**Walk-behind stump grinder on rubber tracks**

**Who needs it**
- Tree-care crews and hire fleets who remove stumps in back gardens, where a towed grinder can't go.
- One person drives and works it, from behind or from either side.

**Cutting**
- 28 kW petrol engine at 3,600 rpm; cutting wheel 457 mm across the teeth.
- Sweep at least 1,000 mm at the teeth, with the wheel held level ahead and the tracks still.
- Teeth reach at least 500 mm above ground and 250 mm below.
- At least 2 hours at full power on one tank.

**Getting there**
- Pass an 850 mm garden gate.
- At most 2.7 m long, 1.35 m high and 750 kg dry.
- Cover at least 40 m in a minute; climb and turn on a 20 degree slope.
- Mean ground pressure at most 30 kPa when fuelled.

**Safety and surroundings**
- Letting go of the controls cuts the drive to the wheel within 1.5 s. A stop control cuts it at once. The wheel never restarts by itself.
- Openings near moving parts follow ISO 13857.
- The operator's handhold takes a 400 N pull.
- Works in flying chips, soil and stones. 12 V electrics.

**Business**
- 300 machines a year.
- Works cost at most EUR 14,000, with at most EUR 15,000 of product-specific tooling.
- Processes and suppliers are open.

**Design reasoning**

**What the stump and the garden ask**

1. **Cutting force.** 28 kW at 3,600 rpm is 74 N m. I want about 2,000 rpm at the wheel, for a tip speed near 49 m/s. A ratio of 1.77 gives 132 N m there, or 132 / 0.2285 = 580 N at the teeth. A stone multiplies that for an instant.

2. **Track force.** Fuelled, the machine weighs about 687 kg, or 6.7 kN. A 20 degree slope takes 2.3 kN and rolling about 0.7 kN, so 1.5 kN a track. Turning on the spot adds about 1.6 kN at a friction of 0.7. At the sprocket's 95.5 mm pitch radius that is about 300 N m a track.

**Sweeping the wheel while the tracks stand still**

3. **The engine swings with the boom.** Steering the whole machine to sweep would tear the lawn. A fixed engine with a hydraulic wheel motor would lose about a fifth of 28 kW, 5.6 kW of heat, and need a cooler. So engine, pump and boom stand on one turntable, and belts drive the wheel.

4. **The boom hinges on the jackshaft's axis.** Both belts then keep their length. With the hinge 100 mm below the shaft, the distance from shaft to wheel would change by 130 mm over the lift. No belt tensioner of this size follows that.

5. **Two belt stages.** Pulleys of 160 to 210 mm and 166 to 224 mm give 2,033 rpm. Each stage is a banded belt of three XPB ribs. At an estimated 18 kW a rib the cutter belt carries 54 kW, 1.9 times the engine. The engine slides to tension the first stage, and a 180 mm idler tensions the second.

**Swing and lift**

6. **Swing.** Two opposed 32014 taper bearings carry the turntable. One stock cylinder, 40 bore and 20 rod, turns it 27 degrees each way. At full depth the rear teeth are only 0.39 m from the swing axis, and at 160 bar its strongest push, 5.0 kN m, would put 12.7 kN on them. So the valve's port reliefs are set to 40 bar on the piston side and 55 bar on the rod side. The most is then 5.2 kN at a 247 mm lever, 1.28 kN m, or 3,300 N sideways on those teeth. The least is 5.0 kN at 163 mm, 0.82 kN m; cutting at 1.25 m asks 0.73 kN m. I size boom and turntable for 3,400 N.

7. **Lift.** A 50 bore, 25 rod cylinder at 160 bar raises the boom with 23.6 kN. At full depth the lever is only 59 mm, which still gives 1.39 kN m. Boom and wheel ask an estimated 0.54 kN m when level. The stroke ends are the stops, and a load-holding valve sits on the barrel.

8. **Keeping the boom from twisting.** Those 3,400 N on a tooth at ground level act 768 mm from the hinge: 2.6 kN m. At full depth a low rear tooth, 0.42 m from the swing axis and 0.71 m from the hinge, brings at most 1.28 / 0.42 x 0.71 = 2.2 kN m. A 90 x 48 mm tube joins the boom's 10 mm sides and holds both hinge bushes. The turntable's 12 mm ears run back into slots of the engine bed and are welded all round there. The stress at the bed's edge is estimated at up to 206 MPa in S355, still to be tested; so is the case at full depth, where more of the load tilts the boom sideways. Each sweep reverses the load, so the seams' fatigue must be worked out too.

**A wheel that can be repaired in the field**

9. The disc is 20 mm wear steel with eight bought carbide teeth in bolted 42CrMo4 holders. Every second pair stands 20 mm further in and 8 mm further out, to cut sideways. Opposite pairs are alike, for balance. A 20 mm bar through both sides of the boom, just outside the disc and in the teeth's path, locks it for a change of teeth.

**Tracks and oil**

10. Each sprocket sits on a 200 cc motor that gives 450 N m at 160 bar, against 300 needed. The tracks are 180 mm wide with 768 mm between end idlers: 6.7 kN / 0.276 m2 = 24 kPa. A grease cylinder tensions each one.

11. One section feeding both tracks would favour the lighter-loaded one, so each track has its own 6 cc pump section. A third, of 1.4 cc, feeds the cylinders. Stock gear pumps and hand valves serve the cost aim better than hydrostatic drives.

**Standing clear, and stopping**

12. The console turns 90 degrees each way on a post between the tanks and latches in five places. The clutch-brake's current runs through the stop button and the cutter switch, so either cuts it at once. Letting go of the joystick drops a self-holding relay after 1 s, and only a deliberate "engage" pulls it in again.

13. Petrol and oil tanks of 33 L flank the console post, flush with the tracks. Petrol is filled to 26.5 L.

**How 300 a year are made**

The tooling limit rules out castings and press tools of our own.
- Frame, turntable, boom: mainly S355 plate, laser-cut and welded. Ears are faced and bored after welding, so that the hinge runs true.
- Guards, tanks, covers, track beams: S235 sheet, laser-cut and folded.
- Shafts and spindle: turned 42CrMo4. Trunnions, track wheels, sprocket hubs and the cutter's hub: turned C45.
- Pulleys: turned, broached cast iron.
- Curtains: die-cut belting.
- Welded frames vary by 2 mm a side, so nose cover, deck cover and tank stays stand on slotted shims.
- Bought: engine, clutch-brake, pump, motors, valves, cylinders, tracks, belts, bearings, teeth, battery.

**Hoses and wires**
- Most hoses from the valves run in two sleeves over the console's pivot and down the pedestal.
- Lines to the turntable have slack for the whole swing and cross a rubber edge trim. Petrol and wires use separate clips.
- Both leads from the battery's plus post are fused at the post.

**Assembly and service**
1. Weld and paint the structures.
2. Fit the deck cover, swing bearing, track motors and tracks.
3. Bolt on the turntable, then the engine; hang the boom on its trunnions and pass the jackshaft through.
4. Fit the lift cylinder, wheel, pulleys, pump and clutch. Tension the engine belt before the pump belt, since the pump follows the engine.
5. Add guards, curtains, tanks, console and lines; fill, bleed and try every stop circuit.

The large pulley comes off before the lift cylinder's base pin can be drawn. A hatch in the belly pan reaches the motors' hoses.

**Check against the brief**
- Engine and wheel: met, 28 kW and 457 mm.
- Sweep: met, 1,136 mm with the wheel level. It narrows as the wheel sinks, to about 770 mm at the front teeth at full depth.
- Reach: met, 562 mm above and 306 mm below ground.
- Gate: met, 736 mm wide with the boom straight ahead.
- Length and height: met, 2.43 m and 1,185 mm.
- Mass: 644 kg dry is the design figure; to be weighed.
- Speed: met on paper, 76 rpm x 0.6 m = 46 m/min.
- Slope: torque met, 450 N m against 300; grip and tipping to be tested. At a friction of 0.7 a track holds only 2.2 kN of the 3.1 that turning on the spot asks there, so the tightest turn it can make must be worked out first. Standing there with the engine off: missed.
- Ground pressure: met as a mean, 24 kPa.
- Two hours: about 2.2 at 11.5 L/h; to be tested.
- Letting go: met, 1 s. The wheel's run-down time is to be tested.
- Stop control, no self-restart, 12 V: met by the circuit.
- ISO 13857: louvres over the clutch are 6 mm wide and the belt case's drain 7 mm; all openings are to be audited.
- Chips, soil and stones: curtains, belt guards and sealed bearings are drawn; to be tested in stony ground.
- Handhold: the bar holds a sideways pull, at about 93 MPa in S235 with its foot alone carrying. The 4 mm plate under the foot and pulls in other directions are to be tested.
- Cost: not costed, nor is the tooling (jigs and curtain dies); both need pricing against EUR 14,000 and 15,000 before release. Laser-cut plate, stock hydraulics and hand valves serve it.

Weak spots that stay open:
- The pump belt carries an estimated 11 kW, and both tracks stalled ask about 10. A cylinder at its relief adds about 1, which leaves nothing: the supplier must confirm more, or the belt needs a third rib.
- Belt ratings need the supplier's tables before release.
- Across a slope the boom's weight takes part of the swing's 0.82 kN m, and leaves less for cutting. Only 0.09 is to spare, so the steepest slope for cutting must be worked out, and if it is too little, the port reliefs raised and boom and turntable sized anew for more than 3,400 N.
- The seams in the bed's slots carry the side load and must never be left out.

**Standing on a slope**

One more weak spot I don't accept. Its cure isn't yet in the model that follows, and it holds up the release.
- There is no parking brake: park across the slope with the wheel on the ground. The tracks must get a brake that holds with the engine off, against 2.3 kN on 20 degrees, or 110 N m a track. The motors' backs stand only 32 mm apart, too close for a brake behind each; its room, release, mass and price are still open.

design.py (build123d, millimetres) builds the pieces and their assembly, and ends with product, the parts list, where each made piece names the folder of its shop programs. Part 1 of 5:

FILE: design.py
"""The origin is on the floor under the swing axis; the cutter end is -x and the left side is -y.
Turntable, engine and boom are laid out as if they pointed straight ahead, and are then swung by SWING."""
import functools
import math
from collections import namedtuple

from build123d import *


# ---------------------------------------------------------------- sizes
SWING, SWING_RANGE = 22, 27
LIFT_UP, LIFT_DOWN = 23.5, 70.5
CONSOLE_RANGE = 90

# Tracks: (x, z) of each wheel
TRACK_Y, TRACK_WIDTH, TRACK_LINKS = 278, 180, 35
CARCASS, LUG, HORN = 12, 14, 15
IDLER_R, ROLLER_R, WHEEL_WIDTH = 55, 45, 90
BEARING_6204, WHEEL_SEAL, AXLE_D = (20, 28.6, 47, 14), (25, 47, 7), 19.99  # the inner rings slide on the axle
SPROCKET, SPROCKET_R, SPROCKET_TEETH, SPROCKET_T = (520, 268), 89.5, 10, 15  # 60 pitch at the middle of the carcass
FRONT_IDLER, REAR_IDLER = [(x, CARCASS + LUG + IDLER_R) for x in (-137.5, 630)]  # a new track of 35 x 60 lies taut
ROLLERS = [(x, CARCASS + LUG + ROLLER_R) for x in (130, 380)]
BEAM_HALF, BEAM_T, BEAM_TOP, BEAM_ENDS = 65, 6, 132, (-28, 590)
FORK_HALF, FORK_T, FORK_BACK, FORK_STEP, FORK_END, FORK_TAIL = 57.5, 10, -50, -30, 95, 50  # it slides 20 back to fit the track and 25 on to tension it
FORK_GUIDE_X, TENSION_X, TENSION_T, TENSIONER_D, TENSIONER_LENGTH, TENSION_VALVE_X = -8, 55, 15, 45, 83, 30
MOUNT_X, MOUNT_T, GUSSET_PITCH = 255, 8, 240
HUB_FACE, HUB_BOLT_R, MOTOR_BOLT_R = 44.5, 55, 66
MOTOR_FLANGE, MOTOR_SHOULDER = 14, 50

# Frame
FRAME_HALF, FRAME_T, FRAME_TOP, FRAME_STEP, RACK_T, NOSE_T = 176, 10, 456, 385, 8, 6
DECK_TOP, DECK_T, COVER_T = 322, 12, 3
SHIM_T, RACK_HOLE = 2, 14  # the welded frame holds +/-2: what is bolted to its sides stands this far off on shims, and the rack has wide holes
TOP_FRONT, TRIM_T, TRIM_GRIP = FRAME_STEP - 14, 4, 12  # the top overhangs the step, and carries an edge trim
PAN_BACK, REAR_SCREWS, REAR_SLOPE = 742, [(y, z) for y in (-145, 145) for z in (222, 305)], [(745, 334), (697, 397)]
FRAME_SIDE = [(-205, 150), (-170, 140), (681, 140), (748, 200), (748, 337), (700, 400), (700, FRAME_TOP), (360, FRAME_TOP, 25), (360, 318), (-205, 318)]
NOSE_SCREWS, STAY_SCREWS, COVER_SIDE_SCREWS = [(-105, 266), (55, 266)], [(700, 348), (718, 279)], [(-177, 301), (0, 301), (177, 306)]
COVER_TOP_SCREWS = [(-165, y) for y in (-116, 116)]
DECK_UNIONS = [(x, y) for y in (-120, 120) for x in (197, 237, 277)]
SHELF_SCREWS = [(x, 101) for x in (480, 660)]
FUSE_BOX, FUSE_SCREWS, FUSE_PLUGS = (660, 0), (-47, 47), [(12, -22), (-12, 22), (-12, -22), (-12, 0), (12, 22)]  # feed, console, clutch, engine, hold-to-run
HATCH, HATCH_T, HATCH_SCREWS, PAN_Z, PAN_T = ((192, 468), (-140, 140)), 3, [(x, y) for x in (175, 485) for y in (-110, 110)], 146, 5
FRAME_CLIPS, CLIP_TAB, CLIP_R = [(470, -66), (440, -24), (460, 34)], 24, 13.5  # two for the wires and, apart from them, one for petrol and its vapour
BUNDLE_D, BUNDLE_X, BUNDLE_CLIP_Z, BUNDLE_SCREW_X = 62, 498, 610, 545  # clips hold the hoses back from the swinging guard

# Tanks and battery
TANK_X, TANK_Y, TANK_Z = 470, 243, 470
TANK_LENGTH, TANK_WIDTH, TANK_HEIGHT, TANK_T, TANK_FOOT = 628, 250, 215, 3, 28
TANK_SLANT, TANK_DRAIN, DRAIN_BOSS = 40, (545, 55), 20  # the inner wall is this much longer than the outer; y runs outward here
TANK_SCREWS = [(-15, -100), (-15, 100), *[(TANK_LENGTH + 15 + TANK_SLANT * (0.5 - y / TANK_WIDTH), y) for y in (-100, 100)]]
FUEL_NECK, FUEL_GAUGE, FUEL_VENT, FUEL_PICKUP, OIL_NECK, OIL_FILTER = (335, -62), (126, -10), (358, 20), (270, 80), (300, 65), (78, 50)
NECK_HEIGHT, VENT_DOME, VENT_HEIGHT = 88, (80, 60), 48
VENT_VALVE, VENT_BARB, FILL_TUBE = (-18, 0), (22, 8), 42  # the nozzle shuts off at the tube, at 26.5 l, and leaves 6.6 l of air
BOSS_T, UNION_REACH, UNION_TAIL = 15, 28, 45
TANK_OUTLET, SUCTION_BORE, SUCTION_REACH, SUCTION_TAIL = (250, 54), 32, 36, 62  # the oil leaves near the tank's middle, away from the return
SUCTION_PAD, SUCTION_HOLE, SUCTION_SCREWS, PAD_T = 96, 68, [(x, y) for x in (-36, 36) for y in (-36, 36)], 12
MANIFOLD_X, RETURN_PORTS = -102, [(28, 22), (-20, 27), (-68, 22), (-112, 22)]  # (y, across flats), with room for a spanner between them
FILTER_SCREWS = [(x, y) for x in (-42, 42) for y in (-42, 42)]
CANISTER_Y, CANISTER_Z, CANISTER_R, CLAMP_Z = -295, 560, 38, 712
BATTERY_X, TRAY_TOP, BATTERY, BATTERY_SCREWS = 922, 530, (197, 132, 186), (-118, 118)  # group U1
BATTERY_POSTS, TERMINAL_STUDS = [(-70, -42), (-70, 42)], (4, 22)  # plus, minus; the terminal fuse's outlets, from the plus post

# Swing bearing and turntable
HOUSING_BOLT_R, SPINDLE_BOLT_R = 97, 56
HOUSING_FLANGE, TAPER_SEATS, HOUSING_GREASE = 18, (-100, -1), -45  # from the deck's top
TAPER_WIDTH, CUP_WIDTH, SHIELD_T = 25, 19, 1.5  # 32014 X
BASE_Z, BASE_T, ENGINE_Z, BED_T, BED_FRONT, BED_BACK = 378, 15, 486, 10, -208, 175
SWING_ANCHOR, SWING_ARM, SWING_BUSH_D, SWING_EYE_R = (358, -205), (-122, -219), 25, 24
EAR_T, EAR_LEFT, EAR_RIGHT, RISER_RIGHT = 12, -137, 52, 135  # outer faces
BASE_FRONT, EAR_HEEL, EAR_SLOT = -335, -174, 12.5  # the base runs forward under the ears, and their heels are welded all round in slots of the bed
EAR_FACING, THRUST_SHIM = (142, 2), (70.2, 90, 2)  # the trunnions' seats are faced after welding; shims are picked to leave the boom 0.5 to 1 of end play
CRANK, PUMP = (5, 638), (292, 688)
ENGINE_FEET = [(x, y) for y in (-85, 95) for x in (-118, 118)]
PUMP_SCREWS = (-53.2, 53.2)  # SAE A two-bolt flange
PUMP_PLATE_T, PUMP_CLAMPS, PUMP_JACK, PUMP_SHELF_Z = 10, (-82, 82), (-60, -86), 574  # from the pump's axis and face
PUMP_OUTLETS, PUMP_INLET = [(30, -58, -50), (-8, -64, -80), (30, -58, -110)], (30, 26, -158)  # the outlets are staggered for a spanner
CLUTCH_STAY, CLUTCH_LEAD, PTO_FACE, STAY_LENGTH = (-95, 607), (130, 765), -130, 168
JACK, JACK_HEIGHT, JACK_SCREW, KEEPERS = (-195, -40), 16, 100, (-60, 54)
TURNTABLE_CLIPS, TURNTABLE_CLIP_Z = (-62, -14, 58), 491
MUFFLER, SHIELD_SCREWS = (-178, 297), (-193, 195)  # (y, z) and x from the crank
LIFTING_EYE, FUEL_FILTER, OIL_CAP = (-378, 765), (334, 108, 680), (28, -22)
ENGINE_SLIDE, PUMP_SLIDE = (-33, 15), (-33, 20)  # forward to fit the belts, back to tension them

# Boom: (x, z) as it stands, level
HINGE, WHEEL = (-385, 515), (-1022, 538)
LIFT_ANCHOR, LIFT_EYE = (-352, 632), (-716, 736)  # set for a cylinder of stock length
BOOM_Y, BOOM_HALF, BOOM_T = -42.5, 77.5, 10
BOOM_LEFT, BOOM_RIGHT = BOOM_Y - BOOM_HALF, BOOM_Y + BOOM_HALF
RIB = [(-736, 720), (-838, 625), (-1000, 450)]
BOOM_SIDE = [(-420, 445, 50), (-325, 455, 50), (-312, 545, 50), (-385, 590, 50), (-648, 675, 30), (-680, 764, 30), (-990, 808, 60), (-1085, 790),
             (-1122, 762), (-1122, 545), (-1027, 438), (*RIB[2], 0), (*RIB[1], 0), (-560, 505, 60)]
HOOD = [(-480, 578), (-985, 797), (-1075, 785), (-1165, 752)]
HOOD_BOSS, HOOD_LIP, RIB_HEIGHT = (-863, 693), (-1122, 655), 25
TRUNNION_BOLT_R, TRUNNION_FLANGE, TRUNNION_BOSS, BUSH_SEAT, BUSH_LENGTH, BUSH_GREASE = 59, 14, 36, 81, 39, 24
TUBE_BORE, TUBE_NOTCH, TUBE_FLOOR, TUBE_TURN, BUSH_SEAT_DEPTH = 48, 62, 26, -25, BUSH_LENGTH + 1
FLANGE_BOLTS, FLANGE_TURN, FLANGE_REACH, FLANGE_T, FLANGE_SET_SCREWS, FLANGE_GREASE = 102, 47, 51, 15, (60, 180), (56, 21)  # UCF208
BEARING_COVER_R, BEARING_COVER_SCREWS = 105, (92, (22, 135, 232))  # radius and angles, clear of the boom's rib and the grease extension
PIN_BOSS, PIN_LENGTH = 75, EAR_RIGHT - EAR_LEFT
WING_X, WING_Z, WING_SLOPE, WING_T, CURTAIN_T, CURTAIN_STRIP_T = -555, 548, 18, 5, 6, 3
LEFT_WING_Y, RIGHT_WING_Y, RIGHT_SPLAY = -315, 300, 10
WING_SIDE_SCREWS, WING_REAR_SCREWS, WING_SCREW_DROP, CURTAIN_TIE = (55, 185), (48, 95), 35, (75, -243)

# Cutter wheel
DISC_R, DISC_T, TIP_R, TOOTH_PAIRS, WHEEL_BOLT_R = 192, 20, 228.5, 4, 57
HOLDER_T, HOLDER_BOLTS, TOOTH_D, TOOTH_PHASE = 20, [(160, -21), (160, 21)], 32, 205
HOLDER_SINK, NOSE_R, TOOTH_FLAT = (26, 10), 8, 8
SIDE_TOOTH_DROP, PACKING_T = 20, 8  # every second pair of teeth runs further in and further apart, for a side bite of 45

# Belt drives: pitch diameters; the wheel runs at 2,033 rpm with the engine at 3,600
CLUTCH_PD, LARGE_PD, SMALL_PD, WHEEL_PD, PUMP_DRIVE_PD, PUMP_PD = 160, 210, 166, 224, 100, 125
# Banded cogged wedge belts: ribs and their height; their ISO 4183 grooves: width on the pitch line, depth above and below it, spacing,
# from the last one's middle to the rim's edge, and the pitch diameter up to which they take the small angle
Band = namedtuple("Band", "ribs height width above below spacing edge small_d")
MAIN_BAND, PUMP_BAND = Band(3, 13, 14, 3.5, 14, 19, 11.5, 190), Band(2, 8, 8.5, 2, 9, 12, 7, 80)  # XPB in SPB grooves, XPZ in SPZ grooves
GROOVE_ANGLE, SMALL_GROOVE_ANGLE, BAND_GAP, BAND_T = 38, 34, 0.25, 2  # the band that ties the ribs clears the rim
PULLEY_RIM, PUMP_RIM = [band.spacing * (band.ribs - 1) + 2 * band.edge for band in (MAIN_BAND, PUMP_BAND)]
LEFT_PULLEY_HUB, RIGHT_PULLEY_HUB, PULLEY_BORE_LENGTH, RIM_WALL = 4, 12, 50, 11  # a hub stands this far out of the rim, toward its bearing
CRANK_SHOULDER, PUMP_SHOULDER, PUMP_DRIVE_HUB, PUMP_HUB = -150, 23, 24, 35
PUMP_RIM_LIP, PUMP_RECESS_R = 2, 26  # the pump belt's rims reach back over the shoulders of their shafts
BELT_IDLER, BELT_IDLER_R, IDLER_TRAVEL = (-670, 581), 90, (550, 625)  # larger than the small pulley; above 592 only with the guard off, to fit the belt
IDLER_RIM, IDLER_CORE = 62, 47  # the widths of its rim and its hub
IDLER_SLIDE_T, IDLER_SLIDE_ENDS, IDLER_NUT, IDLER_RIBS, DRAW_SCREW, DRAW_Z = 25, (-52, 85), (41, 50, 15), (490, 655), 42, 462
IDLER_SLIDE_FRONT, SLIDE_GUIDE_GAP = -30, 0.2  # the slide's front edge runs along a guide, which takes the draw screw's couple and is welded on its far side only
SHAFT_END = BOOM_HALF + FLANGE_REACH + PULLEY_BORE_LENGTH - 1  # from the boom's middle

# Belt guards: outlines in (x, z); screws as (edge, distance along it)
GUARD_T, LEFT_GUARD_Y, BULGE_DEPTH, RIGHT_GUARD_Y, LEFT_BACK_T, RIGHT_BACK_T = 3, -243, 90, 172, 6, 4
LEFT_GUARD = [(-384, 384), (238, 572), (328, 574), (397, 644), (394, 740), (333, 800), (75, 796), (-458, 622), (-520, 530), (-490, 420)]
BULGE = [(-52, 494), (162, 559), (186, 692), (72, 785), (-134, 718), (-166, 590)]
RIGHT_GUARD = [(-1069, 405), (-375, 380), (-272, 440), (-272, 585), (-470, 702), (-1085, 665), (-1160, 595), (-1160, 485)]
LEFT_GUARD_SCREWS, RIGHT_GUARD_SCREWS = [(0, 200), (3, 48), (5, 60), (6, 330)], [(0, 120), (0, 600), (4, 40), (4, 520)]
TAB_T, TAB_REACH, GUARD_DRAIN = 10, 16, (0, 662)  # what gets into the cutter belt's case falls out at its lowest corner

# Console
POST_X, DISC_Z, PLATE_T, RING_Z, POST_TOP = 565, 712, 10, 812, 882.5
LATCH_R, LATCH_PIVOT, LATCH_LINK_Z, LATCH_LIFT, LATCH_TIP, GUIDE_Z = 90, (725, 865), 892, 12, 712, 734
LATCH_X, COLLAR_Z = POST_X + LATCH_R, GUIDE_Z + PLATE_T + 2.5
LATCH_SWING, LATCH_SPRING_FREE, LATCH_HOLE = 9.4, 78, 16.5
GRIP_ROOT, GRIP_LEAN = (820, 945), 19
ARM_HALF, ARM_T, HUB_SCREW_R = 36, 8, 42
HEAD_TOP, HEAD_BACK, HEAD_HALF, HEAD_T, TRAY_Z = 950, 1170, 195, 4, 728
JOYSTICK, TRACK_LEVERS, LEVER_PIVOT_Z, LEVER_ROD = (1095, -85), [(1085, 50), (1085, 100)], 922, 132
# The valves' unions as (y, z, across flats), far enough apart for a spanner: four to the cylinders or motors, then the inlets and the return
WORK_PORTS, LOW_PORTS_Z = [(y, z, 22) for z in (892, 852) for y in (-22, 22)], 812
JOYSTICK_PORTS, TRACK_PORTS = [[*WORK_PORTS, *[(y, LOW_PORTS_Z, flats) for y, flats in row]] for row in ([(-22, 22), (22, 22)], [(-46, 22), (0, 22), (50, 27)])]
PRESENCE_Z = 150  # the hold-to-run button over the joystick's pivot
VALVE_SCREWS, APRON_SCREWS = [(-35, 885), (35, 885), (0, 825)], [(-150, 780), (150, 780)]
STOP_BUTTON, CUTTER_SWITCH = (978, 122), (975, 55)
RAIL_D, RAIL_HEIGHT, RAIL_BEND = 18, 72, 27
RAIL_PATH = [(1015, 5, 0), *[(x, y, RAIL_HEIGHT) for x, y in ((1015, 5), (1015, 165), (1145, 165), (1145, 85))]]
RAIL_POST = (1075, 165)

# Welded cylinders of stock pattern: bore, rod, pin centres when shut, stroke; from the base pin to the bore; lengths of piston and gland
Ram = namedtuple("Ram", "bore rod shut stroke cap piston gland")
LIFT_RAM, SWING_RAM, RAM_WALL = Ram(50, 25, 330, 170, 42, 34, 50), Ram(40, 20, 370, 200, 59, 28, 36), 5
LIFT_BLOCK, CLEVIS_LENGTH = (112, 206), 45

# Cylinder pins: diameter, grip, head, and how far under the head a 5 mm spring pin crosses
LIFT_PIN, SWING_PIN = (24.8, PIN_LENGTH - 6, 34, PIN_BOSS - 25), (19.9, 41, 28, 6.25)

BALL_PRESS, SHAFT_PRESS, TAPER_PRESS, BALL_SLIDE = 0.008, 0.006, 0.02, 0.01  # a side, between a bearing's ring and its seat

# ISO fasteners: across flats, bolt head, nut; bore, outside and thickness of the M16 and M10 washers and the large M8 and M6 ones
HEXAGON = {6: (10, 4, 5.2), 8: (13, 5.3, 6.8), 10: (16, 6.4, 8.4), 12: (18, 7.5, 10.8), 14: (21, 8.8, 12.8), 16: (24, 10, 14.8)}
WASHER, RACK_WASHER, LARGE_WASHER, SHIELD_WASHER = (17, 30, 3), (10.5, 20, 2), (8.4, 24, 2), (6.4, 18, 1.6)
LOCK_WASHER, IDLER_WASHER = (10.7, 21, 2.5), (13, 25.4, 2.5)  # wedge-locking pairs, under the screws that are slackened to set a belt

UP, DOWN, FRONT, REAR, LEFT, RIGHT = (0, 0, 1), (0, 0, -1), (-1, 0, 0), (1, 0, 0), (0, -1, 0), (0, 1, 0)
ON_BASE = (Align.CENTER, Align.CENTER, Align.MIN)


# ---------------------------------------------------------------- drawing aids
def polar(r, angle, centre=(0, 0)):
    return centre[0] + r * math.cos(math.radians(angle)), centre[1] + r * math.sin(math.radians(angle))


def ring_of(count, r, start=0, centre=(0, 0)):
    return [polar(r, start + 360 * k / count, centre) for k in range(count)]


def at(point, way=UP):
    """A place with its z axis along way."""
    return Location(Plane(point, x_dir=(0, 1, 0) if abs(way[0]) > 0.999 else Vector(1, 0, 0) - Vector(way) * way[0], z_dir=way))


def across(xz, y, way=LEFT):
    """A place on a crosswise axis."""
    return at((xz[0], y, xz[1]), way)


def upright(y):
    """Stands a plate that is drawn in (x, z); its thickness runs from y to the left."""
    return at((0, y, 0), LEFT)


def outline(points, corner=0, bevel=False):
    """A face through points; a third number, or else corner, rounds or bevels that corner."""
    corners = []
    for before, here, after in zip([points[-1], *points], points, [*points[1:], points[0]]):
        p, size = Vector(*here[:2]), here[2] if len(here) > 2 else corner
        a, b = (Vector(*before[:2]) - p).normalized(), (Vector(*after[:2]) - p).normalized()
        half = math.radians(a.get_angle(b)) / 2
        reach = size if bevel else size / math.tan(half)
        corners.append((p + a * reach, p + (a + b).normalized() * (size / math.sin(half) - size) if size else p, p + b * reach, size))
    edges = []
    for (start, middle, end, size), following in zip(corners, [*corners[1:], corners[0]]):
        if size:
            edges.append(Edge.make_line(start, end) if bevel else Edge.make_three_point_arc(start, middle, end))
        if (end - following[0]).length > 1e-6:
            edges.append(Edge.make_line(end, following[0]))
    face = Face(Wire(edges))
    return face if face.normal_at().Z > 0 else -face


def spin(points, on=Plane.XY, mode=Mode.ADD):
    """Revolves (radius, height) points about the plane's normal; a third number is a chamfer."""
    revolve(on * Rot(90, 0, 0) * outline(points, bevel=True), Axis(on.origin, on.z_dir), mode=mode)


def prism(points, y0, y1, corner=0, mode=Mode.ADD):
    """Extrudes an outline in (x, z) from y0 to y1."""
    extrude(upright(y1) * outline(points, corner), y1 - y0, dir=LEFT, mode=mode)


def block(x, y, z, corner=0, mode=Mode.ADD):
    """A box between the ends given on each axis, with round upright corners."""
    extrude(Pos(0, 0, z[0]) * outline(rectangle(x, y), corner), z[1] - z[0], dir=UP, mode=mode)


def rod(place, d, length, mode=Mode.ADD):
    with Locations(place):
        Cylinder(d / 2, length, align=ON_BASE, mode=mode)


def drill(places, d, depth):
    """Holes into the work from each place, against its z axis."""
    with Locations(*places):
        Cylinder(d / 2, depth, align=(Align.CENTER, Align.CENTER, Align.MAX), mode=Mode.SUBTRACT)


def hexagon(place, flats, length, mode=Mode.ADD):
    extrude(place * outline(ring_of(6, flats / math.sqrt(3))), length, dir=Plane(place).z_dir, mode=mode)


def rectangle(x, y):
    return [(x[0], y[0]), (x[1], y[0]), (x[1], y[1]), (x[0], y[1])]


def holes(points, d):
    with Locations(*points):
        Circle(d / 2, mode=Mode.SUBTRACT)


def slots(points, length, width, angle=0):
    with Locations(*points):
        SlotOverall(length, width, rotation=angle, mode=Mode.SUBTRACT)


def travel_slots(points, width, travel):
    """Slots along x, in which what stands at each point can go to both ends of travel."""
    slots([(x + sum(travel) / 2, y) for x, y in points], width + travel[1] - travel[0], width)


def inset(points, by):
    """An anticlockwise outline with each edge moved inward, by one distance or by one for each edge."""
    by = by if isinstance(by, list) else [by] * len(points)
    moved = []
    for k, here in enumerate(points):
        p = Vector(*here[:2])
        a, b = (p - Vector(*points[k - 1][:2])).normalized(), (Vector(*points[(k + 1) % len(points)][:2]) - p).normalized()
        q = p + (b * by[k - 1] - a * by[k]) / a.cross(b).Z
        moved.append((q.X, q.Y, *here[2:]))
    return moved


def bend_radius(t):
    return t if t < 6 else t + 2


def strip(points, t):
    """The section of a folded strip: points are the sharp corners of one skin, and the metal lies to their left."""
    r, way = bend_radius(t), [(Vector(*b) - Vector(*a)).normalized() for a, b in zip(points, points[1:])]
    skin, other = [], []
    for k, p in enumerate(points):
        a, b = way[max(k - 1, 0)], way[min(k, len(way) - 1)]
        q = Vector(*p) + Vector(0, 0, 1).cross(a + b) * (t / (1 + a.dot(b)))
        radii = (0, 0) if k in (0, len(way)) else (r + t, r) if a.cross(b).Z > 0 else (r, r + t)
        skin.append((*p, radii[0]))
        other.append((q.X, q.Y, radii[1]))
    return outline(skin + other[::-1])


Fold = namedtuple("Fold", "plane start end angle r setback")


def panel(on, points, t, folds=None, corner=0, r=None):
    """One flat of a folded piece, on a plane or at a fold of the flat before (its first edge then lies along that fold).
    points run anticlockwise to the sharp outside corners; folds gives the angle at each edge that is folded, and the folds are returned."""
    folds, r, joined = folds or {}, r or bend_radius(t), isinstance(on, Fold)
    plane = on.plane if joined else on
    back = [(r + t) * math.tan(math.radians(folds.get(k, 0)) / 2) for k in range(len(points))]
    if joined:
        back[0] = on.setback
    flat = [(*p[:2], 0) if back[k] or back[k - 1] else p for k, p in enumerate(inset(points, back))]
    extrude(plane * outline(flat, corner), t, dir=plane.z_dir)
    if joined:
        root = Pos(0, on.setback) * Rot(90, 0, 0) * outline(rectangle((max(on.start, flat[0][0]), min(on.end, flat[1][0])), (0, t)))
        revolve(plane * root, Axis(plane.from_local_coords((0, on.setback, t + on.r)), -plane.x_dir), on.angle)
    made = {}
    for k, angle in folds.items():
        a, b, first, last = (plane.from_local_coords((*p[:2], 0)) for p in (points[k], points[(k + 1) % len(points)], flat[(k + 1) % len(points)], flat[k]))
        along = (a - b).normalized()
        normal = plane.z_dir.rotate(Axis((0, 0, 0), along), angle)
        made[k] = Fold(Plane(b, x_dir=along, z_dir=normal), (first - b).dot(along), (last - b).dot(along), angle, r, back[k])
    return made


def flange(fold, depth, t, relief=0, corner=0):
    panel(fold, rectangle((fold.start + relief, fold.end - relief), (0, depth)), t, corner=corner)


def loop(wheels, out=0):
    """The path of a belt round wheels (x, y, radius), anticlockwise, moved outward by out; a negative radius presses on its back."""
    normals = []
    for a, b in zip(wheels, [*wheels[1:], wheels[0]]):
        normals.append(math.degrees(math.atan2(b[1] - a[1], b[0] - a[0]) - math.acos((a[2] - b[2]) / math.dist(a[:2], b[:2]))))
    edges = []
    for k, (wheel, following) in enumerate(zip(wheels, [*wheels[1:], wheels[0]])):
        wrap = (normals[k] - normals[k - 1]) % 360 - (360 if wheel[2] < 0 else 0)
        edges.append(Edge.make_three_point_arc(*(polar(wheel[2] + out, normals[k - 1] + wrap * f, wheel) for f in (0, 0.5, 1))))
        edges.append(Edge.make_line(polar(wheel[2] + out, normals[k], wheel), polar(following[2] + out, normals[k], following)))
    return Wire(edges)


def pipe(points, d, bend, mode=Mode.ADD):
    """Sweeps a round section through points, with bends of that radius."""
    with BuildLine(mode=Mode.PRIVATE) as path:
        FilletPolyline(*points, radius=bend)
    sweep(Face(Wire.make_circle(d / 2, Plane(points[0], z_dir=Vector(points[1]) - Vector(points[0])))), path.wire(), mode=mode)


def keyway(bore, width, depth, length):
    """A hub's keyway on +x, depth beyond the bore."""
    block((0, bore / 2 + depth), (-width / 2, width / 2), (0, length), mode=Mode.SUBTRACT)


def key_slot(d, z, length=40, width=12, depth=5):
    """A shaft's keyway on +x, for a DIN 6885 key."""
    extrude(at((d / 2 - depth, 0, z), REAR) * outline(rectangle((-width / 2, width / 2), (-length / 2, length / 2)), width / 2), depth, dir=REAR, mode=Mode.SUBTRACT)


def nipple(place, length=34, flats=22):
    """A hose union: a hexagon and its ferrule."""
    hexagon(place, flats, 14)
    rod(place, flats - 2, length)


def elbow(place, height):
    """A swept hose elbow on a port; its ferrule points along the place's -x."""
    hexagon(place, 20, 8)
    pipe([(place * Pos(x, 0, z)).position for x, z in ((0, 0), (0, height), (-20, height))], 12, 12)
    rod(place * at((-15, 0, height), FRONT), 19, 30)


# ---------------------------------------------------------------- standard parts
@functools.cache
def make_bolt(d, length):
    """ISO 4017."""
    flats, head, _ = HEXAGON[d]
    with BuildPart() as p:
        hexagon(Pos(), flats, head)
        spin([(0, -length), (d / 2, -length, 0.6), (d / 2, 0), (0, 0)])
    return p.part


@functools.cache
def make_cap_screw(d, length):
    """ISO 4762."""
    head, key = {8: (13, 6), 10: (16, 8), 12: (18, 10)}[d]
    with BuildPart() as p:
        spin([(0, -length), (d / 2, -length, 0.6), (d / 2, 0), (head / 2, 0), (head / 2, d, d / 10), (0, d)])
        hexagon(Pos(0, 0, 0.45 * d), key, d, Mode.SUBTRACT)
    return p.part


def make_low_screw(length):
    """DIN 7984 M16."""
    with BuildPart() as p:
        spin([(0, -length), (8, -length, 0.6), (8, 0), (12, 0), (12, 9, 1), (0, 9)])
        hexagon(Pos(0, 0, 3.5), 12, 9, Mode.SUBTRACT)
    return p.part


@functools.cache
def make_nut(d, lock=False):
    """ISO 4032, or ISO 7040 with its nylon collar."""
    flats, _, height = HEXAGON[d]
    with BuildPart() as p:
        hexagon(Pos(), flats, height)
        if lock:
            spin([(0, height), (0.47 * flats, height), (0.4 * flats, height + 0.3 * d), (0, height + 0.3 * d)])
        rod(Pos(), d, 2 * height, Mode.SUBTRACT)
    return p.part


@functools.cache
def make_ring(bore, outside, width, chamfers=(0, 0)):
    """A washer, a seal or one ring of a ball bearing, with the chamfers of its bore and its rim."""
    inner, outer = chamfers
    with BuildPart() as p:
        spin([(bore / 2, 0, inner), (outside / 2, 0, outer), (outside / 2, width, outer), (bore / 2, width, inner)])
    return p.part


def make_jackshaft_inner_ring():
    """6208; its balls are drawn as one ring"""
    with BuildPart() as p:
        add(make_ring(40, 52, 18, (1.1, 0)))
        with Locations((0, 0, 9)):
            Torus(30, 6)
    return p.part


def make_jackshaft_outer_ring():
    with BuildPart() as p:  # with its seals and its raceway
        add(make_ring(52.1, 80, 18, (0, 1.1)))
        with Locations((0, 0, 9)):
            Torus(30, 6.05, mode=Mode.SUBTRACT)
    return p.part


def make_weld_nut(d):
    """DIN 929."""
    flats, height = {8: (14, 6.5), 10: (17, 8)}[d]
    with BuildPart() as p:
        hexagon(Pos(), flats, height)
        rod(Pos(), d, height, Mode.SUBTRACT)
    return p.part


def make_shim():
    """Slotted, so that it goes in round a slack screw."""
    with BuildPart() as p:
        with BuildSketch():
            RectangleRounded(22, 22, 2)
            slots([(0, 10)], 31, 11, 90)
        extrude(amount=SHIM_T)
    return p.part


def make_panel_nut():
    """ISO 4035, M12 x 0.75."""
    with BuildPart() as p:
        hexagon(Pos(), 18, 6)
        rod(Pos(), 12, 6, Mode.SUBTRACT)
    return p.part


def make_set_screw():
    """M8 x 1, cup point."""
    with BuildPart() as p:
        spin([(0, -8), (4, -8, 0.6), (4, 0), (0, 0)])
        hexagon(Pos(0, 0, -3.1), 4, 4, Mode.SUBTRACT)
    return p.part


def make_grease_nipple():
    """DIN 71412 A, M6."""
    with BuildPart() as p:
        spin([(0, -4.5), (3, -4.5), (3, 3), (2.4, 4), (2.4, 6), (3.25, 7.5), (2, 10.5), (0, 10.5)])
        hexagon(Pos(), 7, 3)
    return p.part


def make_grease_extension():
    """Brings the drive-side bearing's nipple up between the boom and the belt guard."""
    with BuildPart() as p:
        rod(Pos(0, 0, -4.5), 6, 134.5)
        add(Pos(0, 0, 130) * make_grease_nipple())
    return p.part


def grommet(wall):
    """For a 16 mm hole; z = 0 is the wall's outer face."""
    spin([(4, -wall - 2), (9.5, -wall - 2, 1), (9.5, -wall), (8, -wall), (8, 0), (11, 0), (11, 2, 1), (4, 2)])


def make_e_clip():
    """DIN 6799, 9 mm."""
    with BuildPart() as p:
        with BuildSketch():
            Circle(9.25)
            holes([(0, 0)], 9)
            add(outline([(0, -3.85), (4, -3.85), (10, -4.5), (10, 4.5), (4, 3.85), (0, 3.85)]), mode=Mode.SUBTRACT)
        extrude(amount=1.1)
    return p.part


@functools.cache
def make_dowel(d, length):
    with BuildPart() as p:
        spin([(0, 0), (d / 2, 0, 0.6), (d / 2, length, 0.6), (0, length)])
    return p.part


def make_key():
    """DIN 6885 A 12 x 8 x 40, as it lies in a 40 mm shaft."""
    with BuildPart() as p:
        extrude(at((15, 0, 0), REAR) * outline(rectangle((-6, 6), (-20, 20)), 6), 8, dir=REAR)
    return p.part


# ---------------------------------------------------------------- frame
FRAME_INSIDE = FRAME_HALF - FRAME_T


def make_frame_side():
    with BuildPart() as p:
        with BuildSketch():
            add(outline(FRAME_SIDE, 8))
            add(outline([(-195, 165), (-160, 160), (-195, 272)], 6), mode=Mode.SUBTRACT)  # tie-down eye
            holes([SPROCKET], 100.4)  # the motor's pilot takes the track's pull
            holes(ring_of(4, MOTOR_BOLT_R, 45, SPROCKET) + STAY_SCREWS, 10)
            holes([(-150, 206)], 26)
            holes(COVER_SIDE_SCREWS, 8)
            holes(NOSE_SCREWS, 11)
        extrude(amount=FRAME_T)
    return p.part


def make_deck():
    with BuildPart() as p:
        with BuildSketch():
            add(outline(rectangle((-188, FRAME_STEP + 6), (-FRAME_INSIDE, FRAME_INSIDE))))
            holes([(0, 0)], 150.6)  # takes the swing housing
            holes(ring_of(6, HOUSING_BOLT_R), 12)
            holes(DECK_UNIONS, 16)
            holes(COVER_TOP_SCREWS, 8)
        extrude(amount=DECK_T)
    return p.part


def make_belly_pan():
    with BuildPart() as p:
        extrude(upright(FRAME_INSIDE) * strip([(-88, PAN_Z), (678, PAN_Z), (PAN_BACK, 203), (PAN_BACK, 330)], PAN_T), 2 * FRAME_INSIDE, dir=LEFT)
        drill([at((x, 0, PAN_Z + PAN_T)) for x in (0, 560)], 40, PAN_T)  # drains
        block(*HATCH, (PAN_Z, PAN_Z + PAN_T), 25, Mode.SUBTRACT)  # under the motors' ports and the deck's unions
        drill([at((*h, PAN_Z + PAN_T)) for h in HATCH_SCREWS], 9, PAN_T)
        drill([at((PAN_BACK, *h), REAR) for h in REAR_SCREWS], 9, PAN_T)
    return p.part


def make_rear_cover():
    """Shuts the frame behind the motors; its slots let their heat out."""
    (foot, top), half = REAR_SLOPE, FRAME_INSIDE - SHIM_T
    middle = Vector(foot[0] + top[0], 0, foot[1] + top[1]) / 2
    with BuildPart() as p:
        extrude(upright(half) * strip([(foot[0], 208), foot, top, (top[0], FRAME_TOP - FRAME_T - SHIM_T)], COVER_T), 2 * half, dir=LEFT)
        with BuildSketch(Plane(middle, x_dir=RIGHT, z_dir=(top[1] - foot[1], 0, foot[0] - top[0]))):
            with GridLocations(34, 0, 9, 1):
                SlotOverall(50, 10, rotation=90)
        extrude(amount=-COVER_T, mode=Mode.SUBTRACT)
        drill([at((foot[0], *h), REAR) for h in REAR_SCREWS], 10, COVER_T)
    return p.part


def make_hatch_cover():
    with BuildPart() as p:
        with BuildSketch():
            add(outline(inset(rectangle(*HATCH), [-15, -32, -15, -32]), 15))
            holes(HATCH_SCREWS, 10)
        extrude(amount=HATCH_T)
    return p.part


def make_frame_step():
    with BuildPart() as p:
        with BuildSketch():
            add(outline(rectangle((-FRAME_INSIDE, FRAME_INSIDE), (DECK_TOP, FRAME_TOP - FRAME_T))))
        extrude(amount=6)
    return p.part


def make_frame_top():
    with BuildPart() as p:
        with BuildSketch():
            add(outline(rectangle((TOP_FRONT, 695), (-FRAME_INSIDE, FRAME_INSIDE))))
            holes([(x, side * y) for x, y in SHELF_SCREWS for side in (-1, 1)], 10)
            holes([(FUSE_BOX[0], y) for y in FUSE_SCREWS] + [(x, y + (CLIP_TAB if y < 0 else -CLIP_TAB)) for x, y in FRAME_CLIPS], 6)
            holes([(TANK_X + TANK_SCREWS[0][0], side * (TANK_Y + TANK_SCREWS[0][1])) for side in (-1, 1)], 12)  # clear the tanks' screws
            holes([(POST_X, 0)], 30)  # drains the pedestal
        extrude(amount=FRAME_T)
    return p.part


def make_edge_trim():
    """Steel-cored, with a round back for the hoses and wires that sweep over the frame top's front edge; the origin is on that edge."""
    half, out = FRAME_INSIDE - 1, FRAME_T / 2 + TRIM_T
    with BuildPart() as p:
        prism([(-2 * TRIM_T, -out, out), (TRIM_GRIP, -out, 2), (TRIM_GRIP, out, 2), (-2 * TRIM_T, out, out)], -half, half)
        block((0, TRIM_GRIP), (-half, half), (0.2 - FRAME_T / 2, FRAME_T / 2 - 0.2), mode=Mode.SUBTRACT)
    return p.part


def swing_grease(eye):
    """The nipple's place on the edge of a plate, beside the bush of the swing cylinder's pin."""
    return at((eye[0], eye[1] - SWING_EYE_R, BASE_T / 2), LEFT)


def make_swing_lug():
    (x, y), r = SWING_ANCHOR, SWING_EYE_R
    with BuildPart() as p:
        with BuildSketch():
            add(outline([(x - r, y - r, 20), (x + 18, y - r, 20), (x + 52, -FRAME_HALF - 10, 20), (x + 95, -FRAME_HALF - 6), (x + 95, -FRAME_HALF), (x + 4, -FRAME_HALF), (x - r, y + r, 22)]))
            holes([SWING_ANCHOR], SWING_BUSH_D)
        extrude(amount=BASE_T)
        drill([swing_grease(SWING_ANCHOR)], 6, r)
    return p.part


def make_swing_bush():
    r, middle = SWING_BUSH_D / 2 + 0.015, BASE_T / 2
    with BuildPart() as p:
        spin([(10, 0, 0.3), (r, 0, 0.5), (r, middle - 2), (r - 1, middle - 2), (r - 1, middle + 2), (r, middle + 2), (r, BASE_T, 0.5), (10, BASE_T, 0.3)])
        drill([at((0, -r, middle), LEFT)], 3, 4)
    return p.part


def make_nose_cover():
    """Closes the frame's front, and comes off for the swing bearing's nut and grease nipple."""
    top, foot, half, t = Vector(-184, 0, 306), Vector(-94, 0, 150), FRAME_INSIDE - SHIM_T, NOSE_T
    along = (foot - top).normalized()
    with BuildPart() as p:
        folds = panel(Plane(top, x_dir=along, z_dir=along.cross(Vector(RIGHT))), rectangle((0, (foot - top).length), (-half, half)), t, {0: 90, 2: 90})
        cheek = [(top.X, 0, top.Z), (foot.X, 0, foot.Z), (80, 0, 245), (80, 0, 300)]
        for fold in folds.values():
            corners = [tuple(fold.plane.to_local_coords(Vector(c)))[:2] for c in cheek]
            panel(fold, corners if corners[0][0] < corners[1][0] else [corners[k] for k in (1, 0, 3, 2)], t, corner=10)
        drill([across(s, side * half, (0, side, 0)) for s in NOSE_SCREWS for side in (-1, 1)], 11, t)
    return p.part


def make_deck_cover():
    half, length = FRAME_HALF + SHIM_T + COVER_T, 555
    with BuildPart() as p:
        top = Plane((-203, 0, DECK_TOP + COVER_T), x_dir=REAR, z_dir=DOWN)
        folds = panel(top, rectangle((0, length), (-half, half)), COVER_T, {0: 90, 2: 90})
        panel(folds[0], [(0, 0), (length, 0), (length, 50), (0, 20)], COVER_T, corner=4)
        panel(folds[2], [(0, 0), (length, 0), (length, 20), (0, 50)], COVER_T, corner=4)
        with BuildSketch(Plane.XY.offset(DECK_TOP)):
            Circle(120)
            with Locations(*DECK_UNIONS):
                Circle(14)
            with Locations(*COVER_TOP_SCREWS):
                Circle(4.5)
        extrude(amount=COVER_T, mode=Mode.SUBTRACT)
        with BuildSketch(Plane.XZ):
            with Locations(*COVER_SIDE_SCREWS):
                Circle(4.5)
            with Locations((-85, 302)):
                SlotOverall(50, 10)
        extrude(amount=half, both=True, mode=Mode.SUBTRACT)
    return p.part


def make_deck_union():
    with BuildPart() as p:
        rod(Pos(0, 0, -DECK_T - 16), 16, DECK_T + 16)
        nipple(Pos(), 44)
    return p.part


def make_tank_shelf():
    start, end, outside = TANK_X - TANK_FOOT, TANK_X + TANK_LENGTH + TANK_FOOT, TANK_Y + TANK_WIDTH / 2
    with BuildPart() as p:
        with BuildSketch():
            add(outline([(start, 82), (end + TANK_SLANT, 82), (end + TANK_SLANT, outside - TANK_WIDTH, 0), (end, outside), (start, outside)], 8))
            for x in (520, 800):
                add(outline(rectangle((x, x + 250), (205, 325)), 25), mode=Mode.SUBTRACT)
            holes([(TANK_X + x, TANK_Y + y) for x, y in TANK_SCREWS], 8)
            holes(SHELF_SCREWS, RACK_HOLE)
        extrude(amount=RACK_T)
    return p.part


def make_tank_stay():
    with BuildPart() as p:
        with BuildSketch():
            add(outline([(672, 372), (697, 257), (742, 257), (745, 298), (822, 300, 20), (1060, FRAME_TOP, 0), (1000, FRAME_TOP, 0), (808, 334, 20), (752, 334), (712, 385)], 6))
            holes(STAY_SCREWS, RACK_HOLE)
        extrude(amount=RACK_T)
    return p.part


def make_battery_tray():
    foot = FRAME_TOP + RACK_T
    with BuildPart() as p:
        extrude(at((-140, 0, 0), REAR) * strip([(102, foot), (102, TRAY_TOP), (-102, TRAY_TOP), (-102, foot)], 5), 280, dir=REAR)
        drill([at((x, 0, TRAY_TOP)) for x in BATTERY_SCREWS], 9, 5)
    return p.part


# ---------------------------------------------------------------- tracks
TRACK_WHEELS = [(*SPROCKET, SPROCKET_R), (*FRONT_IDLER, IDLER_R), (*REAR_IDLER, IDLER_R)]
SEAL_AT = WHEEL_WIDTH / 2 - 0.5 - WHEEL_SEAL[2]
BEARING_ENDS = SEAL_AT - 1
BEARING_AT = BEARING_ENDS - BEARING_6204[3]

def make_track():
    """Steel-cored rubber track: tread bars outside, guide horns inside, a window for each sprocket tooth."""
    half, line = TRACK_WIDTH / 2, loop(TRACK_WHEELS, CARCASS / 2)
    pitch, start = line.length / TRACK_LINKS, line.position_at(0)
    first = math.radians(360 / SPROCKET_TEETH - math.degrees(math.atan2(start.Y - SPROCKET[1], start.X - SPROCKET[0]))) * (SPROCKET_R + CARCASS / 2)

    def stations(phase):
        spots = [((first + (k + phase) * pitch) / line.length) % 1 for k in range(TRACK_LINKS)]
        return [Location(Plane(line.position_at(s), x_dir=line.tangent_at(s), z_dir=line.tangent_at(s).cross(Vector(UP)))) for s in spots]

    with BuildPart() as bar:
        flank = [(19, 1 - half), (17, -62), (24, -52), (24, -36), (14, -24), (14, 24), (24, 36), (24, 52), (17, 62), (19, half - 1)]
        root = flank + [(-x, y) for x, y in flank[::-1]]
        loft([outline(root), Pos(0, 0, LUG + CARCASS / 2) * outline(inset(root, 3.5))], ruled=True)
        for side in (-1, 1):
            extrude(at((-25, 0, 0), REAR) * outline([(side * (half - 18), 21), (side * half, 21), (side * half, 8)]), 50, dir=REAR, mode=Mode.SUBTRACT)  # shoulder
            extrude(at((0, side * 11.5, 0), (0, side, 0)) * outline([(-11, 0), (11, 0), (5, side * (HORN + 6)), (-5, side * (HORN + 6))]), 12, dir=(0, side, 0))
    with BuildPart() as p:
        extrude(Face(loop(TRACK_WHEELS, CARCASS), [loop(TRACK_WHEELS)]), half, both=True)
        with Locations(*stations(0.5)):
            add(bar.part)
        with Locations(*stations(0)):
            Box(30, 20, 26, mode=Mode.SUBTRACT)
        split(bisect_by=Plane.XZ, keep=Keep.BOTTOM)  # the ground flattens the bars that roll onto it
    return p.part


def make_track_beam():
    front, rear = BEAM_ENDS
    bottom, x, z = 48, *REAR_IDLER
    cheek = [(front, BEAM_TOP), (front, bottom)]
    for roller_x, _ in ROLLERS:
        cheek += [(roller_x - 45, bottom, 20), (roller_x, bottom - 15, 40), (roller_x + 45, bottom, 20)]
    cheek += [(x + 36, bottom, 30), (x + 36, z + 36, 30), (rear, z + 36, 0), (rear, BEAM_TOP)]
    with BuildPart() as p:
        folds = panel(Plane((0, 0, BEAM_TOP), x_dir=REAR, z_dir=DOWN), rectangle((front, rear), (-BEAM_HALF, BEAM_HALF)), BEAM_T, {0: 90, 2: 90})
        panel(folds[0], [(rear - c[0], BEAM_TOP - c[1], *c[2:]) for c in (cheek[-1], *cheek[:-1])], BEAM_T)
        panel(folds[2], [(c[0] - front, BEAM_TOP - c[1], *c[2:]) for c in (cheek[0], *cheek[:0:-1])], BEAM_T)
        with BuildSketch(Plane.XZ):
            with Locations(REAR_IDLER, *ROLLERS):
                Circle(5.5)
        extrude(amount=BEAM_HALF, both=True, mode=Mode.SUBTRACT)
        drill([Pos(TENSION_VALVE_X, 0, BEAM_TOP)], 18, BEAM_T)  # for the tensioner's grease valve
    return p.part


def make_beam_mount():
    """y runs outward from the frame's side."""
    with BuildPart() as p:
        extrude(at((-160, 0, 0), REAR) * strip([(0, 252), (0, BEAM_TOP), (135, BEAM_TOP)], MOUNT_T), 320, dir=REAR)
    return p.part


def make_beam_gusset():
    with BuildPart() as p:
        with BuildSketch():
            add(outline([(14, 0), (112, 0), (112, 8), (8, 72), (0, 72), (0, 14)]))
        extrude(amount=MOUNT_T)
    return p.part


def fork_guide(hole, t):
    """Stands across the beam; the fork's tails run in its two notches, with 0.5 of play above and below and 1 to the side."""
    half, neck, notch, top = BEAM_HALF - BEAM_T - 0.5, FORK_HALF - FORK_T - 1, FORK_TAIL / 2 + 0.5, BEAM_TOP - BEAM_T - FRONT_IDLER[1]
    side = [(26, -32), (32, -38), (half, -38), (half, -notch), (neck, -notch), (neck, notch), (half, notch), (half, top, 8.5)]
    with BuildPart() as p:
        with BuildSketch():
            add(outline(side + [(-c[0], *c[1:]) for c in side[::-1]]))
            holes([(0, 0)], hole)
        extrude(amount=t)
    return p.part


def make_fork_guide():
    return fork_guide(TENSIONER_D + 2, 10)


def make_tension_plate():
    return fork_guide(12, TENSION_T)


TENSION_PORT = at((0, TENSIONER_D / 2, TENSION_VALVE_X - TENSION_X), RIGHT)


def make_tensioner_barrel():
    """A grease cylinder; z = 0 is its foot on the tension plate."""
    with BuildPart() as p:
        spin([(5, 0), (TENSIONER_D / 2, 0, 1), (TENSIONER_D / 2, -TENSIONER_LENGTH, 1), (15.05, -TENSIONER_LENGTH), (15.05, -16), (0, -16), (0, -13), (5, -13)])
        drill([TENSION_PORT], 12, 9)
    return p.part


def make_tensioner_plunger():
    tip = FORK_BACK - TENSION_X
    with BuildPart() as p:
        spin([(0, -36), (15, -36, 1), (15, tip, 1), (5, tip), (5, tip + 20), (0, tip + 20)])
    return p.part


def make_tensioner_valve():
    """Its nipple points along -y, out between the beam and the track's upper run; slackened, it lets the grease out."""
    top = BEAM_TOP + 2 - FRONT_IDLER[1] - TENSIONER_D / 2
    with BuildPart() as p:
        rod(Pos(0, 0, -7), 12, top + 7)
        hexagon(Pos(0, 0, top), 17, 14)
        add(at((0, -8.5, top + 7), LEFT) * make_grease_nipple())
    return p.part


def make_fork_cheek():
    step, end, tail = FORK_STEP - FRONT_IDLER[0], FORK_END - FRONT_IDLER[0], FORK_TAIL / 2
    with BuildPart() as p:
        with BuildSketch():
            add(outline([(-36, -33, 33), (step - 8, -33), (step, -tail), (end, -tail), (end, tail), (step, tail), (step - 8, 33), (-36, 33, 33)], 5))
            holes([(0, 0)], 11)
        extrude(amount=FORK_T)
    return p.part


def make_fork_back():
    with BuildPart() as p:
        with BuildSketch():
            Rectangle(2 * (FORK_HALF - FORK_T), 56)
            holes([(0, 0)], 12)
        extrude(amount=10)
    return p.part


def track_wheel(r):
    """Two treads either side of a groove for the track's horns; seats for two 6204 bearings and their lip seals."""
    half, seat, shoulder = WHEEL_WIDTH / 2, BEARING_6204[2] / 2 - BALL_PRESS, BEARING_AT - 0.2  # the axle's shoulders space the bearings, not these
    side = [(19, shoulder), (seat, shoulder), (seat, half, 0.5), (r, half, 1.5), (r, 26), (r - HORN - 1, 26)]
    with BuildPart() as p:
        spin(side + [(c[0], -c[1], *c[2:]) for c in side[::-1]])
    return p.part


def make_idler():
    return track_wheel(IDLER_R)


def make_roller():
    return track_wheel(ROLLER_R)


def axle(half):
    """Ends 0.5 inside its spacers, so that the screws clamp spacers and inner rings against its shoulders."""
    seat, end = AXLE_D / 2, half - 0.5
    side = [(0, end - 26), (5, end - 26), (5, end), (seat, end, 1), (seat, BEARING_AT), (12.5, BEARING_AT)]
    with BuildPart() as p:
        spin(side + [(c[0], -c[1], *c[2:]) for c in side[::-1]])
    return p.part


ROLLER_AXLE_HALF, FORK_AXLE_HALF = BEAM_HALF - BEAM_T - 0.4, FORK_HALF - FORK_T - 0.1  # the screws draw the folded beam's cheeks onto the spacers


def make_roller_axle():
    return axle(ROLLER_AXLE_HALF)


def make_fork_axle():
    return axle(FORK_AXLE_HALF)


def axle_spacer(half):
    """Clamped between a bearing's inner ring and the cheek; the wheel's lip seal runs on it."""
    bore, r, length = BEARING_6204[0] / 2, WHEEL_SEAL[0] / 2, half - BEARING_ENDS
    with BuildPart() as p:
        spin([(bore, 0), (r, 0, 0.3), (r, length, 0.8), (bore, length)])
    return p.part


def make_roller_spacer():
    return axle_spacer(ROLLER_AXLE_HALF)


def make_fork_spacer():
    return axle_spacer(FORK_AXLE_HALF)


def make_track_motor():
    """Orbital wheel motor; z runs outward from the frame's side."""
    with BuildPart() as p:
        spin([(0, -160), (42, -160, 4), (42, -70), (50, -62), (50, 0), (80, 0), (80, MOTOR_FLANGE, 1), (46, MOTOR_FLANGE), (42, 46, 2), (20.05, 46), (20.05, -30), (0, -30)])
        drill([at((*h, MOTOR_FLANGE)) for h in ring_of(4, MOTOR_BOLT_R, 45)], 11, MOTOR_FLANGE)
        for z in (-85, -115, -145):
            hexagon(at((-36, 0, z), FRONT), 20, 12)
    return p.part


def make_track_motor_shaft():
    with BuildPart() as p:  # 32 mm with its 10 mm key
        spin([(0, -29.8), (20, -29.8), (20, MOTOR_SHOULDER), (16, MOTOR_SHOULDER), (16, 108, 1), (4, 108), (4, 86), (0, 86)])
        block((10, 19), (-5, 5), (58, 103))
    return p.part


def make_sprocket_hub():
    with BuildPart() as p:
        spin([(16, 0, 1), (30, 0, 1), (30, 30), (68, 30, 1), (68, HUB_FACE, 1), (31, HUB_FACE), (31, HUB_FACE + SPROCKET_T, 1), (16, HUB_FACE + SPROCKET_T, 1)])
        keyway(32, 10, 3.3, HUB_FACE + SPROCKET_T)
        drill([at((*h, HUB_FACE)) for h in ring_of(5, HUB_BOLT_R)], 12, HUB_FACE - 30)
    return p.part


def make_sprocket():
    with BuildPart() as p:
        with BuildSketch():
            Circle(SPROCKET_R)
            with PolarLocations(0, SPROCKET_TEETH):
                add(outline([(80, -14), (105, -4, 3), (105, 4, 3), (80, 14)]))
            holes([(0, 0)], 62.5)
            holes(ring_of(5, HUB_BOLT_R), 13.5)
        extrude(amount=SPROCKET_T)
    return p.part


def make_hub_washer():
    with BuildPart() as p:
        with BuildSketch():
            Circle(28)
            holes([(0, 0)], 9)
        extrude(amount=5)
    return p.part


# ---------------------------------------------------------------- tanks and battery
def tank_shell(openings, side):
    """Outer wall and top in one fold; openings are ((x, y), diameter) in the top."""
    half, length = side * TANK_WIDTH / 2, TANK_LENGTH + TANK_SLANT
    with BuildPart() as p:
        extrude(at((0, 0, 0), REAR) * strip([(half, 0), (half, TANK_HEIGHT), (-half, TANK_HEIGHT)][::side], TANK_T), length, dir=REAR)
        extrude(outline([(TANK_LENGTH, half), (TANK_LENGTH, half - side * 2 * TANK_T), (length, -half), (length, half)]), TANK_HEIGHT, dir=UP, mode=Mode.SUBTRACT)
        for spot, d in openings:
            drill([at((*spot, TANK_HEIGHT))], d, TANK_T)
    return p.part


def make_fuel_tank_shell():
    return tank_shell([(FUEL_NECK, 66), (FUEL_GAUGE, 38), (FUEL_PICKUP, 38), (FUEL_VENT, 40)], -1)


def make_oil_tank_shell():
    return tank_shell([(OIL_NECK, 66), (OIL_FILTER, 68)], 1)


def inner_wall(outlet):
    with BuildPart() as p:
        with BuildSketch():
            add(outline(rectangle((0, TANK_LENGTH + TANK_SLANT), (0, TANK_HEIGHT - TANK_T))))
            if outlet:
                holes([outlet], SUCTION_HOLE)
        extrude(amount=TANK_T)
    return p.part


def make_tank_wall():
    return inner_wall(TANK_OUTLET)


def make_fuel_tank_wall():
    return inner_wall(None)


BACK_ANGLE = math.degrees(math.atan2(TANK_SLANT, TANK_WIDTH - 2 * TANK_T))


def tank_end(slant):
    half, top = (TANK_WIDTH / 2 - TANK_T - (0 if slant else 0.2) - TANK_T / 2 * math.sin(math.radians(slant))) / math.cos(math.radians(slant)), TANK_HEIGHT - TANK_T - 0.2
    with BuildPart() as p:
        with BuildSketch():
            add(outline([(-half, 0), (half, 0), (half, top, 3), (-half, top, 3)]))
        extrude(amount=TANK_T)
    return p.part


def make_tank_front():
    return tank_end(0)


def make_tank_back():
    return tank_end(BACK_ANGLE)


def make_tank_base():
    half, end = TANK_WIDTH / 2, TANK_LENGTH + TANK_FOOT
    with BuildPart() as p:
        with BuildSketch():
            add(outline([(-TANK_FOOT, -half), (end + TANK_SLANT, -half), (end, half), (-TANK_FOOT, half)], 8))
            holes(TANK_SCREWS, 10)
            holes([TANK_DRAIN], 18)
        extrude(amount=6)
    return p.part


def make_drain_boss():
    with BuildPart() as p:  # M16 x 1.5
        spin([(8, 0), (15, 0), (15, DRAIN_BOSS, 1), (8, DRAIN_BOSS)])
    return p.part


def make_drain_plug():
    """DIN 910, with its sealing ring."""
    with BuildPart() as p:
        spin([(0, -16), (8, -16, 1), (8, 0), (10.5, 0), (10.5, 3), (0, 3)])
        hexagon(Pos(), 17, 9)
    return p.part


def make_filler_neck():
    with BuildPart() as p:  # M72 x 2 for the cap
        spin([(37.5, 0), (37.5, NECK_HEIGHT - 20), (34.5, NECK_HEIGHT - 20), (34.5, NECK_HEIGHT - 16), (36, NECK_HEIGHT - 16), (36, NECK_HEIGHT, 1.5), (31, NECK_HEIGHT), (31, 0)])
    return p.part


def make_fill_tube():
    """Hangs under the petrol's neck and limits the fill; its bleed hole keeps warm air from driving petrol up the neck."""
    with BuildPart() as p:
        with BuildSketch():
            Circle(35)
            holes([(0, 0)], 66)
        extrude(amount=FILL_TUBE)
        drill([at((35, 0, FILL_TUBE - 8), REAR)], 3, 4)
    return p.part


def make_filler_cap():
    with BuildPart() as p:
        spin([(0, 0), (36, 0), (36, -14), (45, -14), (45, 6, 3), (32, 8), (30, 11), (0, 11)])
        with Locations(*[(*h, -4) for h in ring_of(10, 51)]):
            Cylinder(9, 22, mode=Mode.SUBTRACT)
    return p.part


def make_breather_cap():
    with BuildPart() as p:
        add(make_filler_cap())
        rod(at((0, 0, 0), DOWN), 6, NECK_HEIGHT + 110)  # dipstick
    return p.part


def make_tank_boss():
    with BuildPart() as p:  # M33 x 2
        spin([(16.5, 0), (25, 0), (25, BOSS_T, 1), (16.5, BOSS_T)])
    return p.part


def make_fuel_gauge():
    with BuildPart() as p:
        spin([(0, -190), (9, -190), (9, -150), (3, -150), (3, -BOSS_T), (16.5, -BOSS_T), (16.5, 0), (35, 0), (35, 10, 2), (29, 10), (27, 14), (0, 15)])
    return p.part
